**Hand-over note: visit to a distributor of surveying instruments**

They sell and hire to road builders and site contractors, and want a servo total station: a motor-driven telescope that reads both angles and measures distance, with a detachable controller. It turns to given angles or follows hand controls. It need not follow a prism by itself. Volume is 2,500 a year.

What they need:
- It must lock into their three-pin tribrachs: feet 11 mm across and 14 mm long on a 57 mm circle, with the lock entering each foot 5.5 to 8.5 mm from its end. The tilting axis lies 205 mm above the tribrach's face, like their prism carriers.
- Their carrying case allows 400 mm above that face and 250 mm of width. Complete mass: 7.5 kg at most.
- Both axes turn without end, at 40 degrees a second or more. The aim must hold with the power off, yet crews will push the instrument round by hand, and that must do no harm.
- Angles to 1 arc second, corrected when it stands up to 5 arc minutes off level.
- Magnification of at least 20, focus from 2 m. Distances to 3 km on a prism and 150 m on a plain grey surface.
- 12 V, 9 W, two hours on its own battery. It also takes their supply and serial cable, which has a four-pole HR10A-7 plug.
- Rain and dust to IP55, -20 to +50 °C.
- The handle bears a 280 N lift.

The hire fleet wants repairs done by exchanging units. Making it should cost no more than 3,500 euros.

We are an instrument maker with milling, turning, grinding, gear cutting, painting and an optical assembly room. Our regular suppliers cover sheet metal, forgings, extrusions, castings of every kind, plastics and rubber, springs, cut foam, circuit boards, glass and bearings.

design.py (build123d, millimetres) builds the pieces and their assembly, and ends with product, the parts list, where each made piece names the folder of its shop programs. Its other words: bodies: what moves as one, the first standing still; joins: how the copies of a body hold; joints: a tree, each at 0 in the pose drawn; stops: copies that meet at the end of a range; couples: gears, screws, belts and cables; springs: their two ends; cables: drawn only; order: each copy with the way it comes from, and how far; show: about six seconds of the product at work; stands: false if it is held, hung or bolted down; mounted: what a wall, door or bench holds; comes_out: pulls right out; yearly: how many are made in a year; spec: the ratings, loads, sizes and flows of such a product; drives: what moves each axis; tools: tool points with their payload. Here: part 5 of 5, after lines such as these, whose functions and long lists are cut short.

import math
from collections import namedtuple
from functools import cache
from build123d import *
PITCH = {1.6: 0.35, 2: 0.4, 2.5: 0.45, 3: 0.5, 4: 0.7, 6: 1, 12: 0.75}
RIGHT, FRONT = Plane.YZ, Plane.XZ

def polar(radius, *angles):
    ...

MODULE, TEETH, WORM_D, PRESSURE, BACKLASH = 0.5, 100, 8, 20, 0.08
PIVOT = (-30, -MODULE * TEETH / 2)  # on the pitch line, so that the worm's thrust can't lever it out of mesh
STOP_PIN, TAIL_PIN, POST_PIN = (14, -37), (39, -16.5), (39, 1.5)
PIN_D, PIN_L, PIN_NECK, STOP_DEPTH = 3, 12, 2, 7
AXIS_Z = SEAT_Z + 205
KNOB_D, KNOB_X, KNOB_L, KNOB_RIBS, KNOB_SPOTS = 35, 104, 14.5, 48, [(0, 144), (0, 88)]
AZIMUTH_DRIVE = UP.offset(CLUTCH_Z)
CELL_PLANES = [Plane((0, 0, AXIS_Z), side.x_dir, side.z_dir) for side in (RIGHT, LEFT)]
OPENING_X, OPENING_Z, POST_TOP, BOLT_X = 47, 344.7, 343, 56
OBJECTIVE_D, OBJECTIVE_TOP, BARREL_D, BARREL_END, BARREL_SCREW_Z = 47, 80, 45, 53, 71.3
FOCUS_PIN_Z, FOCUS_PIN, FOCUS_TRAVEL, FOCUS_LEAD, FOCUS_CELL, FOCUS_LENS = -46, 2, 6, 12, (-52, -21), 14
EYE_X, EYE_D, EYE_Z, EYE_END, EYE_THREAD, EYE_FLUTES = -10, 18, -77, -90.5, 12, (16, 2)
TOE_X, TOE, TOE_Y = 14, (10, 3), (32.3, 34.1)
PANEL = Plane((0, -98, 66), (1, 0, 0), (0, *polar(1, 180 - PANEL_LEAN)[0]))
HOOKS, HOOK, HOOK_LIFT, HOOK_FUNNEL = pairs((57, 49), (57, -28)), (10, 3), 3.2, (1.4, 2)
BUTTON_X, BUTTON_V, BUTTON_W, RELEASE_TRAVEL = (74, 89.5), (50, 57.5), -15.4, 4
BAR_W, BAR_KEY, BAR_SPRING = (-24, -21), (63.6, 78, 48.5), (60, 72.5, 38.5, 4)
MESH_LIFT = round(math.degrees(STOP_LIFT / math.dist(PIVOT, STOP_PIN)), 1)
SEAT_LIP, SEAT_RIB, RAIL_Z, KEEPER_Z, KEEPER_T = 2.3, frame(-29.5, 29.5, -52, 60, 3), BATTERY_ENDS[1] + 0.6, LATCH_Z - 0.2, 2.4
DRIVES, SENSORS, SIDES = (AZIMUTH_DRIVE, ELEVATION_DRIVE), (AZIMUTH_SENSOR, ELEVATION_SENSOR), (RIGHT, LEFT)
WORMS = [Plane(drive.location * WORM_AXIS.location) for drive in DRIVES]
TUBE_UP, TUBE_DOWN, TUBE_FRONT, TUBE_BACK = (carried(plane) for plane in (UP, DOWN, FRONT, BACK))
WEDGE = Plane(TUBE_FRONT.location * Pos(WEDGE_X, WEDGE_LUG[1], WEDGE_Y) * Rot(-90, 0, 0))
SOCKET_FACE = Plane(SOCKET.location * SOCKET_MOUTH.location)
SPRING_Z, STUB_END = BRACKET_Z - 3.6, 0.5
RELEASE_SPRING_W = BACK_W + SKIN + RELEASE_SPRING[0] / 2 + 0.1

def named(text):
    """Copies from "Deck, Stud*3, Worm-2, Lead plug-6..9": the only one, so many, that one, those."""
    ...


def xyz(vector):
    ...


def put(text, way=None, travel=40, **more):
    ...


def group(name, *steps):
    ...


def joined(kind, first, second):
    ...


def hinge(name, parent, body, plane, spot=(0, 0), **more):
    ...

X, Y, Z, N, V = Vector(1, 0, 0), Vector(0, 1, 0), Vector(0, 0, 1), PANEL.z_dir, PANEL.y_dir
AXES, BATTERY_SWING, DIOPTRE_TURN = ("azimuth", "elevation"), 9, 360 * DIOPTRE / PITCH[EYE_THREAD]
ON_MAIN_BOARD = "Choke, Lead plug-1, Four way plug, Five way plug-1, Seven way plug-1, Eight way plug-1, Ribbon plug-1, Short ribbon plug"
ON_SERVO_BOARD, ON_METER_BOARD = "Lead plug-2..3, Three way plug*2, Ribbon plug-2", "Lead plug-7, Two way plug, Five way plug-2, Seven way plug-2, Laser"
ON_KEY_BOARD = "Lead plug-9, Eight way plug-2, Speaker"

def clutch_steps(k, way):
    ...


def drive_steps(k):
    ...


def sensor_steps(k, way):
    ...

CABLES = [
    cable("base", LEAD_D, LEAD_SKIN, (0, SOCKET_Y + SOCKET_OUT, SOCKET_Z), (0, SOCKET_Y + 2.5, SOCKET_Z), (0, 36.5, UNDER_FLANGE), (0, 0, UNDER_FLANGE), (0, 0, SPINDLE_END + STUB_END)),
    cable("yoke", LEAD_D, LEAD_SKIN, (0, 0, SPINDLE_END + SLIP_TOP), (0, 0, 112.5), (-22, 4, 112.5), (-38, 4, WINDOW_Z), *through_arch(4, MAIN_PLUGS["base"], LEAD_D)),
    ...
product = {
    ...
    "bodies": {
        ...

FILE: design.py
        "yoke": named("Yoke, Deck, Bush, Bush screw*4, Axis bearing outer*2, Dowel*2, Deck screw*4, Pivot screw*2, Pivot spacer*2, Pivot bearing inner*4, Pivot springs*2, Stop pin*2, Post pin*2, "
                      "Mesh spring*2, Gap shim*6, Limiter*12, Sill gasket*2, Vent membrane, Desiccant-1, Screen gasket, Sensor ring*2, Sensor stator*2, Slip ring*2, "
                      "Slip ring screw*6, Deck pillar*3, Ring screw*3, Yoke pillar*5, Board pillar*3, Tilt carrier, Disc springs*3, Carrier screw*3, Tilt cell, Tilt board, Shield can, Small board screw*2, "
                      "Main board, Choke, Servo board, Board screw*7, Lead plug*6, Lead plug-9, Three way plug*2, Four way plug, Five way plug-1, Seven way plug-1, Eight way plug*2, "
                      "Ribbon plug*2, Short ribbon plug, Bearing cell, Floating cell, Preload spring, Bearing outer*2, Retainer, Cell screw*6, Side gasket*2, "
                      "Right cover, Left cover, Cover screw*12, Knob encoder*2, Encoder seal*2, Encoder nut*2, Handle arch, Handle grip, Handle post*2, Handle insert*2, Handle bolt*2, Arch gasket*2, Rear cover, Rear screw*4, "
                      "Panel plate, Adapter, Low panel screw*2, High panel screw*2, Contact block, Back shell, Contact pad, Release spring, Board gasket, Key board, Speaker, Keymat, Touchscreen, "
                      "Number key*11, Function key*6, Power key, Enter key, Arrow pad, Front shell, Case screw*6"),
        "telescope": named("Housing, Drive trunnion, Sensor trunnion, Trunnion screw*8, Bearing inner*2, Spacer*2, Clutch hub-2, Hub set screw-2, Clutch plate-2, Friction washer-3..4, Worm wheel-2, "
                           "Wave spring-2, Lock nut-2..3, Sensor rotor-2, Sensor disc-2, Rotor screw-4..6, Slip ring rotor-2, Slip ring sleeve-2, Objective barrel, Objective, Lens ring, "
                           "Barrel set screw*2, Focus tube, Tube screw*3, Prism housing, Prism housing screw*3, Inner focus seal, Erecting prism, Eyepiece plate, Plate screw*3, Reticle, "
                           "Meter bracket, Bracket screw*4, Beam splitter, Mirror plate, Mirror, Mirror screw*3, Disc springs-4..6, Rhomboid prism, Fibre tip, Receiving tip, Fibre coupler, Wedge motor, Wedge set screw, "
                           "Ferrule*4, Meter board, Laser, Receiver board, Photodiode, Small board screw-3..6, Lead plug-7..8, Two way plug, Five way plug-2, Seven way plug-2, Lid gasket, Meter cover, Lid screw*8, Cover plug*2, "
                           "Sight, Sight lens, Sight screw*2, Sight adjuster*2, Battery seat, Seat gasket, Desiccant-2, Battery contact, Battery case, Battery pack, Battery pad, Battery lid"),
        **{f"{axis} bracket": named(f"Worm bracket-{k}, Tail pin-{k}, Worm bearing outer-{2 * k - 1}..{2 * k}, Pivot bearing outer-{2 * k - 1}..{2 * k}, Gearmotor-{k}, Motor set screw-{k}")
           for k, axis in enumerate(AXES, 1)},
        **{f"{axis} worm": named(f"Worm-{k}, Worm bearing inner-{2 * k - 1}..{2 * k}, Worm springs-{k}, Worm clip-{k}, Worm set screw-{k}, Gearmotor shaft-{k}") for k, axis in enumerate(AXES, 1)},
        "upper knob": named("Knob-1, Knob shaft-1, Knob shaft seal-1"), "lower knob": named("Knob-2, Knob shaft-2, Knob shaft seal-2"),
        "focus ring": named("Focus ring, Focus seal"), "focus lens": named("Focus cell, Focus lens, Focus pin, Ball plunger*2"),
        "eyepiece": named("Eyepiece, Eye lens, Eyepiece seal"), "wedge": named("Wedge shaft, Grey wedge"), "release": named("Release")},
    # Lock nuts, set screws, pivot screws, studs and the lens ring go in with thread locker, the objective barrel with sealing varnish.
    # So do the screws whose holes go through into yoke or telescope, and the yoke's feet are bedded in it.
    "joins": [
        *joined("press", "Cable bush", "Base"), *joined("press", "Axis bearing inner*2", "Spindle"), *joined("press", "Axis bearing outer*2", "Bush"),
        *joined("press", "Dowel*2", "Deck"), *joined("press", "Stop pin-1, Post pin-1", "Deck"),
        *joined("press", "Stop pin-2, Post pin-2", "Yoke"), *joined("press", "Tail pin*2", "Worm bracket*2"),
        *joined("press", "Worm bearing outer*2, Pivot bearing outer*2", "Worm bracket-1"), *joined("press", "Worm bearing outer-3..4, Pivot bearing outer-3..4", "Worm bracket-2"),
        *joined("press", "Bearing inner*2", "Drive trunnion, Sensor trunnion"), *joined("press", "Bearing outer-1", "Bearing cell"),
        *joined("press", "Limiter*6", "Right cover"), *joined("press", "Limiter-7..12", "Left cover"), *joined("glue", "Sill gasket*2", "Deck"), *joined("glue", "Screen gasket", "Front shell"),
        *joined("glue", "Vent membrane, Desiccant-1", "Rear cover"), *joined("glue", "Seat gasket, Desiccant-2", "Battery seat"), *joined("glue", "Battery pad", "Battery pack"),
        *joined("glue", "Friction washer*2", "Worm wheel-1"), *joined("glue", "Friction washer-3..4", "Worm wheel-2"),
        *joined("glue", "Sensor disc*2", "Sensor rotor*2"), *joined("glue", "Sensor stator*2", "Sensor ring*2"), *joined("press", "Slip ring sleeve*2", "Slip ring rotor*2"),
        *joined("press", "Slip ring sleeve*2", "Sensor rotor*2"), *joined("glue", "Tilt cell", "Tilt carrier"), *joined("glue", "Keymat, Board gasket", "Key board"),
        *joined("solder", "Tilt cell, Shield can, Lead plug-6", "Tilt board"), *joined("solder", ON_MAIN_BOARD, "Main board"),
        *joined("solder", ON_SERVO_BOARD, "Servo board"), *joined("solder", "Lead plug-4..5", "Sensor stator*2"), *joined("solder", ON_METER_BOARD, "Meter board"),
        *joined("solder", "Lead plug-8, Photodiode", "Receiver board"), *joined("solder", ON_KEY_BOARD, "Key board"), *joined("press", "Knob*2", "Knob shaft*2"),
        *joined("press", "Handle insert*2", "Handle arch"), *joined("glue", "Contact block", "Adapter"), *joined("glue", "Contact block", "Panel plate"),
        *joined("glue", "Contact pad", "Back shell"), *joined("glue", "Touchscreen", "Front shell"),
        *joined("glue", "Focus lens", "Focus cell"), *joined("press", "Focus pin, Ball plunger*2", "Focus cell"), *joined("glue", "Erecting prism", "Eyepiece plate"), *joined("glue", "Eye lens", "Eyepiece"),
        *joined("glue", "Reticle", "Erecting prism"), *joined("glue", "Objective", "Objective barrel"),  # the objective is bedded in silicone against rain
        *joined("glue", "Beam splitter, Rhomboid prism, Fibre tip, Receiving tip, Fibre coupler, Ferrule*4", "Meter bracket"), *joined("glue", "Mirror", "Mirror plate"),  # the tips are slid into focus first
        *joined("glue", "Grey wedge", "Wedge shaft"), *joined("snap", "Cover plug*2", "Meter cover"),
        *joined("glue", "Arch gasket*2", "Yoke"), *joined("glue", "Sight lens", "Sight"), *joined("glue", "Battery lid", "Battery case"),
        *joined("glue", "Battery contact", "Battery seat"), *joined("snap", "Battery case", "Battery seat")],
    "joints": [
        hinge("azimuth", "base", "yoke", AZIMUTH_DRIVE), hinge("elevation", "yoke", "telescope", CELL_PLANES[0]),
        *(hinge(f"{axis} bracket", "yoke", f"{axis} bracket", drive, PIVOT, range=[-MESH_LIFT, 0]) for axis, drive in zip(AXES, DRIVES)),
        *(hinge(f"{axis} worm", f"{axis} bracket", f"{axis} worm", worm_axis) for axis, worm_axis in zip(AXES, WORMS)),
        *(hinge(name, "yoke", name, RIGHT.offset(KNOB_X), spot, holds_by=[f"Knob encoder-{k}", f"Knob shaft-{k}"]) for k, (name, spot) in enumerate(zip(("upper knob", "lower knob"), KNOB_SPOTS), 1)),
        hinge("focus", "telescope", "focus ring", TUBE_UP.offset(FOCUS_PIN_Z), range=[-360 * FOCUS_TRAVEL / FOCUS_LEAD, 360 * FOCUS_TRAVEL / FOCUS_LEAD], holds_by=["Focus seal-1", "Housing-1"]),
        {**hinge("focus lens", "telescope", "focus lens", TUBE_UP.offset(FOCUS_PIN_Z), range=[-FOCUS_TRAVEL, FOCUS_TRAVEL]), "type": "slide"},
        {**hinge("dioptre", "telescope", "eyepiece", TUBE_UP.offset(EYE_Z), (EYE_X, 0), range=[-4 * 360, DIOPTRE_TURN], holds_by=["Eyepiece seal-1", "Eyepiece plate-1"]),
         "type": "screw", "pitch": PITCH[EYE_THREAD], "comes_out": True},
        hinge("wedge", "telescope", "wedge", WEDGE),
        {"name": "release", "type": "slide", "on": "yoke", "moves": "release", "at": xyz(PANEL.from_local_coords((*BAR_KEY[1:], BAR_W[0]))), "axis": [1, 0, 0], "range": [0, RELEASE_TRAVEL]}],
    "stops": [*({"joint": f"{axis} bracket", "at": 0, "between": named(f"Worm-{k}, Worm wheel-{k}")} for k, axis in enumerate(AXES, 1)),  # its stop pin ends the lift
              *({"joint": "focus lens", "at": end, "between": ["Focus pin-1", "Focus tube-1"]} for end in (-FOCUS_TRAVEL, FOCUS_TRAVEL)),
              {"joint": "dioptre", "at": DIOPTRE_TURN, "between": ["Eyepiece-1", "Eyepiece plate-1"]},
              *({"joint": "release", "at": end, "between": ["Release-1", "Back shell-1"]} for end in (0, RELEASE_TRAVEL))],
    "couples": [{"follows": "azimuth worm", "drive": "azimuth", "ratio": TEETH, "between": ["Worm-1", "Worm wheel-1"]},
                {"follows": "elevation worm", "drive": "elevation", "ratio": -TEETH, "between": ["Worm-2", "Worm wheel-2"]},
                {"follows": "focus lens", "drive": "focus", "ratio": -FOCUS_LEAD / 360, "between": ["Focus pin-1", "Focus ring-1"]}],
    "springs": [*({"copy": f"Mesh spring-{k}", "from": ["yoke", xyz(drive.from_local_coords((POST_PIN[0], POST_PIN[1] + PIN_NECK / 2, SPRING_Z)))],
                   "to": [f"{axis} bracket", xyz(drive.from_local_coords((TAIL_PIN[0], TAIL_PIN[1] - PIN_NECK / 2, SPRING_Z)))]} for k, (axis, drive) in enumerate(zip(AXES, DRIVES), 1)),
                {"copy": "Release spring-1", "from": ["yoke", xyz(PANEL.from_local_coords((*BAR_SPRING[1:3], RELEASE_SPRING_W)))],
                 "to": ["release", xyz(PANEL.from_local_coords((BAR_SPRING[0], BAR_SPRING[2], RELEASE_SPRING_W)))]}],
    # 1100:1 gives 0.7 N m at 48 deg/s after the worm's friction; the clutches stand still to 0.6 and slip at 0.85.
    "drives": [{"joint": "azimuth", "by": ["Gearmotor-1", "Gearmotor shaft-1"], "rated": 0.5, "peak": 0.6, "speed": 48},
               {"joint": "elevation", "by": ["Gearmotor-2", "Gearmotor shaft-2"], "rated": 0.5, "peak": 0.6, "speed": 48},
               {"joint": "wedge", "by": ["Wedge motor-1", "Wedge shaft-1"], "rated": 0.01, "peak": 0.02, "speed": 600}],
    "tools": [{"on": "Objective barrel-1", "at": [0, 0, AXIS_Z + OBJECTIVE_TOP], "payload_kg": 0}],
    "cables": CABLES,
    "order": [
        group("socket", put("Socket block"), put("Socket nut", -Y, 25), put("Socket", SOCKET_FACE.z_dir, 15)),
        # Both bearings are pressed into the bare bush by their outer rings, with its other end on the anvil. A mandrel keeps the spacer in line until the spindle pushes it out.
        group("bush", put("Bush"), put("Axis bearing inner-1, Axis bearing outer-1", -Z, 15), put("Preload spacer", Z), put("Axis bearing inner-2, Axis bearing outer-2", Z, 15)),
        group("deck", put("Deck"), put("Dowel*2", Z), put("@bush", Z), put("Bush screw*4", Z)),
        group("tilt board", put("Tilt board"), put("Shield can, Lead plug-6", Z, 10), put("Tilt cell", -Z, 10)),
        # The spindle's flange stands on the anvil and a sleeve presses on the upper inner ring: the force runs through the spacer to the lower one, and through no ball.
        group("azimuth", put("Spindle"), put("@deck", Z, 60),
              *clutch_steps(1, Z), *drive_steps(1), put("Disc springs*3, Deck pillar*3", Z), put("Tilt carrier", Z), put("Carrier screw*3", Z), put("@tilt board", Z), put("Small board screw*2", Z),
              *sensor_steps(1, Z), put("Base", -Z, 30), put("Spindle screw*3, Stud*3", -Z, 20), put("Cable bush", Y, 10),  # the slip ring's lead is drawn out as the base goes on
              put("@socket", Y, 15), put("Socket screw*2", Y, 25)),
        group("handle", put("Handle arch"), put("Handle insert*2", -Z, 80), put("Handle grip", -Z, 90), put("Handle post*2", -Z, 80)),
        group("focus cell", put("Focus cell"), put("Focus lens", Z, 10), put("Ball plunger*2", X, 6)),
        group("prism housing", put("Prism housing"), put("Inner focus seal", Z, 10)),
        group("focus ring", put("Focus ring"), put("Focus seal", Z, 35)),
        group("eyepiece", put("Eyepiece"), put("Eye lens", Z, 20), put("Eyepiece seal", Z, 10)),
        group("eyepiece plate", put("Eyepiece plate"), put("Erecting prism", Z, 10), put("Reticle", -Z, 10), put("@eyepiece", -Z, 10)),
        group("objective", put("Objective barrel"), put("Objective", Z, 30), put("Lens ring", Z, 20)),
        group("meter board", put("Meter board"), put(ON_METER_BOARD, X, 10)),
        group("receiver", put("Receiver board"), put("Lead plug-8, Photodiode", -Y, 10)),
        group("mirror", put("Mirror plate"), put("Mirror", Y, 25)),
        group("meter", put("Meter bracket"), put("Ferrule*2", path=[[0, 0, -10], [0, -30, 0]]), put("Disc springs-4..6", -Y), put("@mirror", -Y), put("Mirror screw*3", -Y), put("@receiver", -Y), put("Small board screw-5..6", -Y),
              put("@meter board", -Y), put("Small board screw-3..4", X, 8), put("Wedge motor, Wedge shaft", -Z, 15), put("Wedge set screw", -Y, 8), put("Grey wedge", path=[[0, 0, 3], [0, -30, 0]]),
              put("Rhomboid prism", -Y, 25), put("Fibre tip, Receiving tip", -Z, 12), put("Ferrule-3..4", Z, 10), put("Fibre coupler", -Z, 25), put("Beam splitter", Y, 10)),
        group("meter cover", put("Meter cover"), put("Sight, Cover plug*2", -Y, 10), put("Sight lens", Z, 35), put("Sight screw*2, Sight adjuster*2", -Y, 15)),
        group("battery seat", put("Battery seat"), put("Battery contact, Seat gasket, Desiccant-2", -Y, 10)),
        group("pack", put("Battery pack"), put("Battery pad", Y, 10)),
        group("battery", put("Battery case"), put("@pack", -Y), put("Battery lid", -Y, 10)),
        group("telescope", put("Housing"), put("Focus tube", Z, 150), put("Tube screw*3", Z, 75), put("@focus cell", -Z, 60), put("Focus pin", Y, 30),
              put("@focus ring", -Z, 50, lead=FOCUS_LEAD, at=[0, 0, AXIS_Z]), put("@prism housing", -Z, 25), put("Prism housing screw*3", -Z, 25), put("@eyepiece plate", -Z, 20),
              put("Plate screw*3", -Z, 20), put("@objective", Z, 30), put("Barrel set screw-1", -Y, 10), put("Barrel set screw-2", Y, 10), put("@meter", -Y, 50), put("Bracket screw*4", -Y, 45),
              put("@battery seat", Y, 15), put("Lid screw-5..8", Y)),
        group("main board", put("Main board"), put(ON_MAIN_BOARD, -X, 10)),
        group("servo board", put("Servo board"), put(ON_SERVO_BOARD, X, 10)),
        group("left cover", put("Left cover"), put("Limiter-7..12", X, 8)),
        group("rear cover", put("Rear cover"), put("Vent membrane, Desiccant-1", -Y, 20)),
        *(group(f"encoder {k}", put(f"Knob encoder-{k}, Knob shaft-{k}, Knob shaft seal-{k}"), put(f"Encoder seal-{k}", X, 25)) for k in (1, 2)),
        group("right cover", put("Right cover"), put("Limiter*6", -X, 8), put("@encoder 1", -X, 30), put("@encoder 2", -X, 30), put("Encoder nut*2", X, 20), put("Knob*2", X, 20)),
        group("panel", put("Panel plate"), put("Adapter", -V, 8), put("Contact block", N, 12)),
        group("instrument", put("Yoke"), put("@handle", Z, 10), put("Handle bolt-1", path=[[0, 0, -82], [50, 0, 0]]), put("Handle bolt-2", path=[[0, 0, -82], [-50, 0, 0]]), put("@telescope", -Y, 130),
              *(step for k, way, trunnion, cell_parts in ((1, X, "Drive trunnion", ["Bearing cell"]), (2, -X, "Sensor trunnion", ["Floating cell", "Preload spring"])) for step in (
                  put(trunnion, way, 60), put(f"Trunnion screw-{4 * k - 3}..{4 * k}", way, 60), *(put(name, way, 50) for name in cell_parts), put(f"Bearing inner-{k}, Bearing outer-{k}", way, 50),
                  *([put("Retainer", way)] if k == 1 else []), put(f"Cell screw-{3 * k - 2}..{3 * k}, Spacer-{k}", way, 50))),
              *clutch_steps(2, X), *drive_steps(2), put("Yoke pillar-4..5", X, 50), put("@servo board", X, 20), put("Board screw-4..7", X, 20),
              put("Lock nut-3", -X), put("Yoke pillar*3", -X, 50), *sensor_steps(2, -X), put("@main board", -X, 20), put("Board screw*3", -X, 20),
              put("Lid gasket-1", -Y, 45), put("@meter cover", -Y, 45), put("Lid screw*4", -Y),  # once the slip ring's lead is on the meter board
              put("@battery", path=[[0, *xyz(polar(TOE[1], BATTERY_SWING - 90)[0])], [0, 30, 0]], turn={"at": [0, TOE_Y[1], AXIS_Z + RAIL_Z], "axis": [1, 0, 0], "angle": BATTERY_SWING}),
              put("@azimuth", -Z, 70), put("Deck screw*4", -Z, 20), put("Side gasket-1", X, 10), put("@right cover", X, 15), put("Cover screw*6", X, 25), put("Side gasket-2", -X, 15),
              put("@left cover", -X, 15), put("Cover screw-7..12", -X, 25), put("Sill gasket-1", Y, 30), put("Arch gasket-1", Y, 30), put("@rear cover", Y, 30), put("Rear screw*4", Y, 20),
              put("Sill gasket-2", -Y, 30), put("Arch gasket-2", -Y, 30), put("@panel", -Y, 30), put("Low panel screw*2, High panel screw*2", -Y, 45)),
        group("key board", put("Key board"), put(f"{ON_KEY_BOARD}, Board gasket", -N, 10), put("Keymat", N, 10)),
        group("back shell", put("Back shell"), put("Contact pad", N, 15), put("Release", N, 15), put("Release spring", N, 15)),
        put("Front shell"), put("Touchscreen, Number key*11, Function key*6, Power key, Enter key, Arrow pad", -N, 25), put("Screen gasket", -N, 25), put("@key board", -N, 20), put("@back shell", -N, 20),
        put("Case screw*6", -N, 35), put("@instrument", path=[xyz(-V * HOOK_LIFT), xyz(-N * 20)], aside={"Release-1": [RELEASE_TRAVEL, 0, 0]})],
    "show": [{"move": {"elevation": -90}, "seconds": 2}, {"move": {"azimuth": 75, "elevation": -75, "lower knob": 180, "upper knob": -90}, "seconds": 1.8},
             {"move": {"focus": 120, "wedge": 240}, "seconds": 0.8}, {"move": {"azimuth": 200, "elevation": 45, "lower knob": 480, "upper knob": 270}, "seconds": 2.7}],
    "stands": False, "mounted": named("Stud*3"),  # it works locked in a tribrach, which is not part of it
    "spec": {"grams": 6400, "volts": 12, "watts": 9, "run_hours": 2,
             "loads": [{"on": "Handle grip-1", "newtons": 280, "way": [0, 0, 1], "at": [0, 0, OPENING_Z]}]},  # four times its weight with the tribrach
}
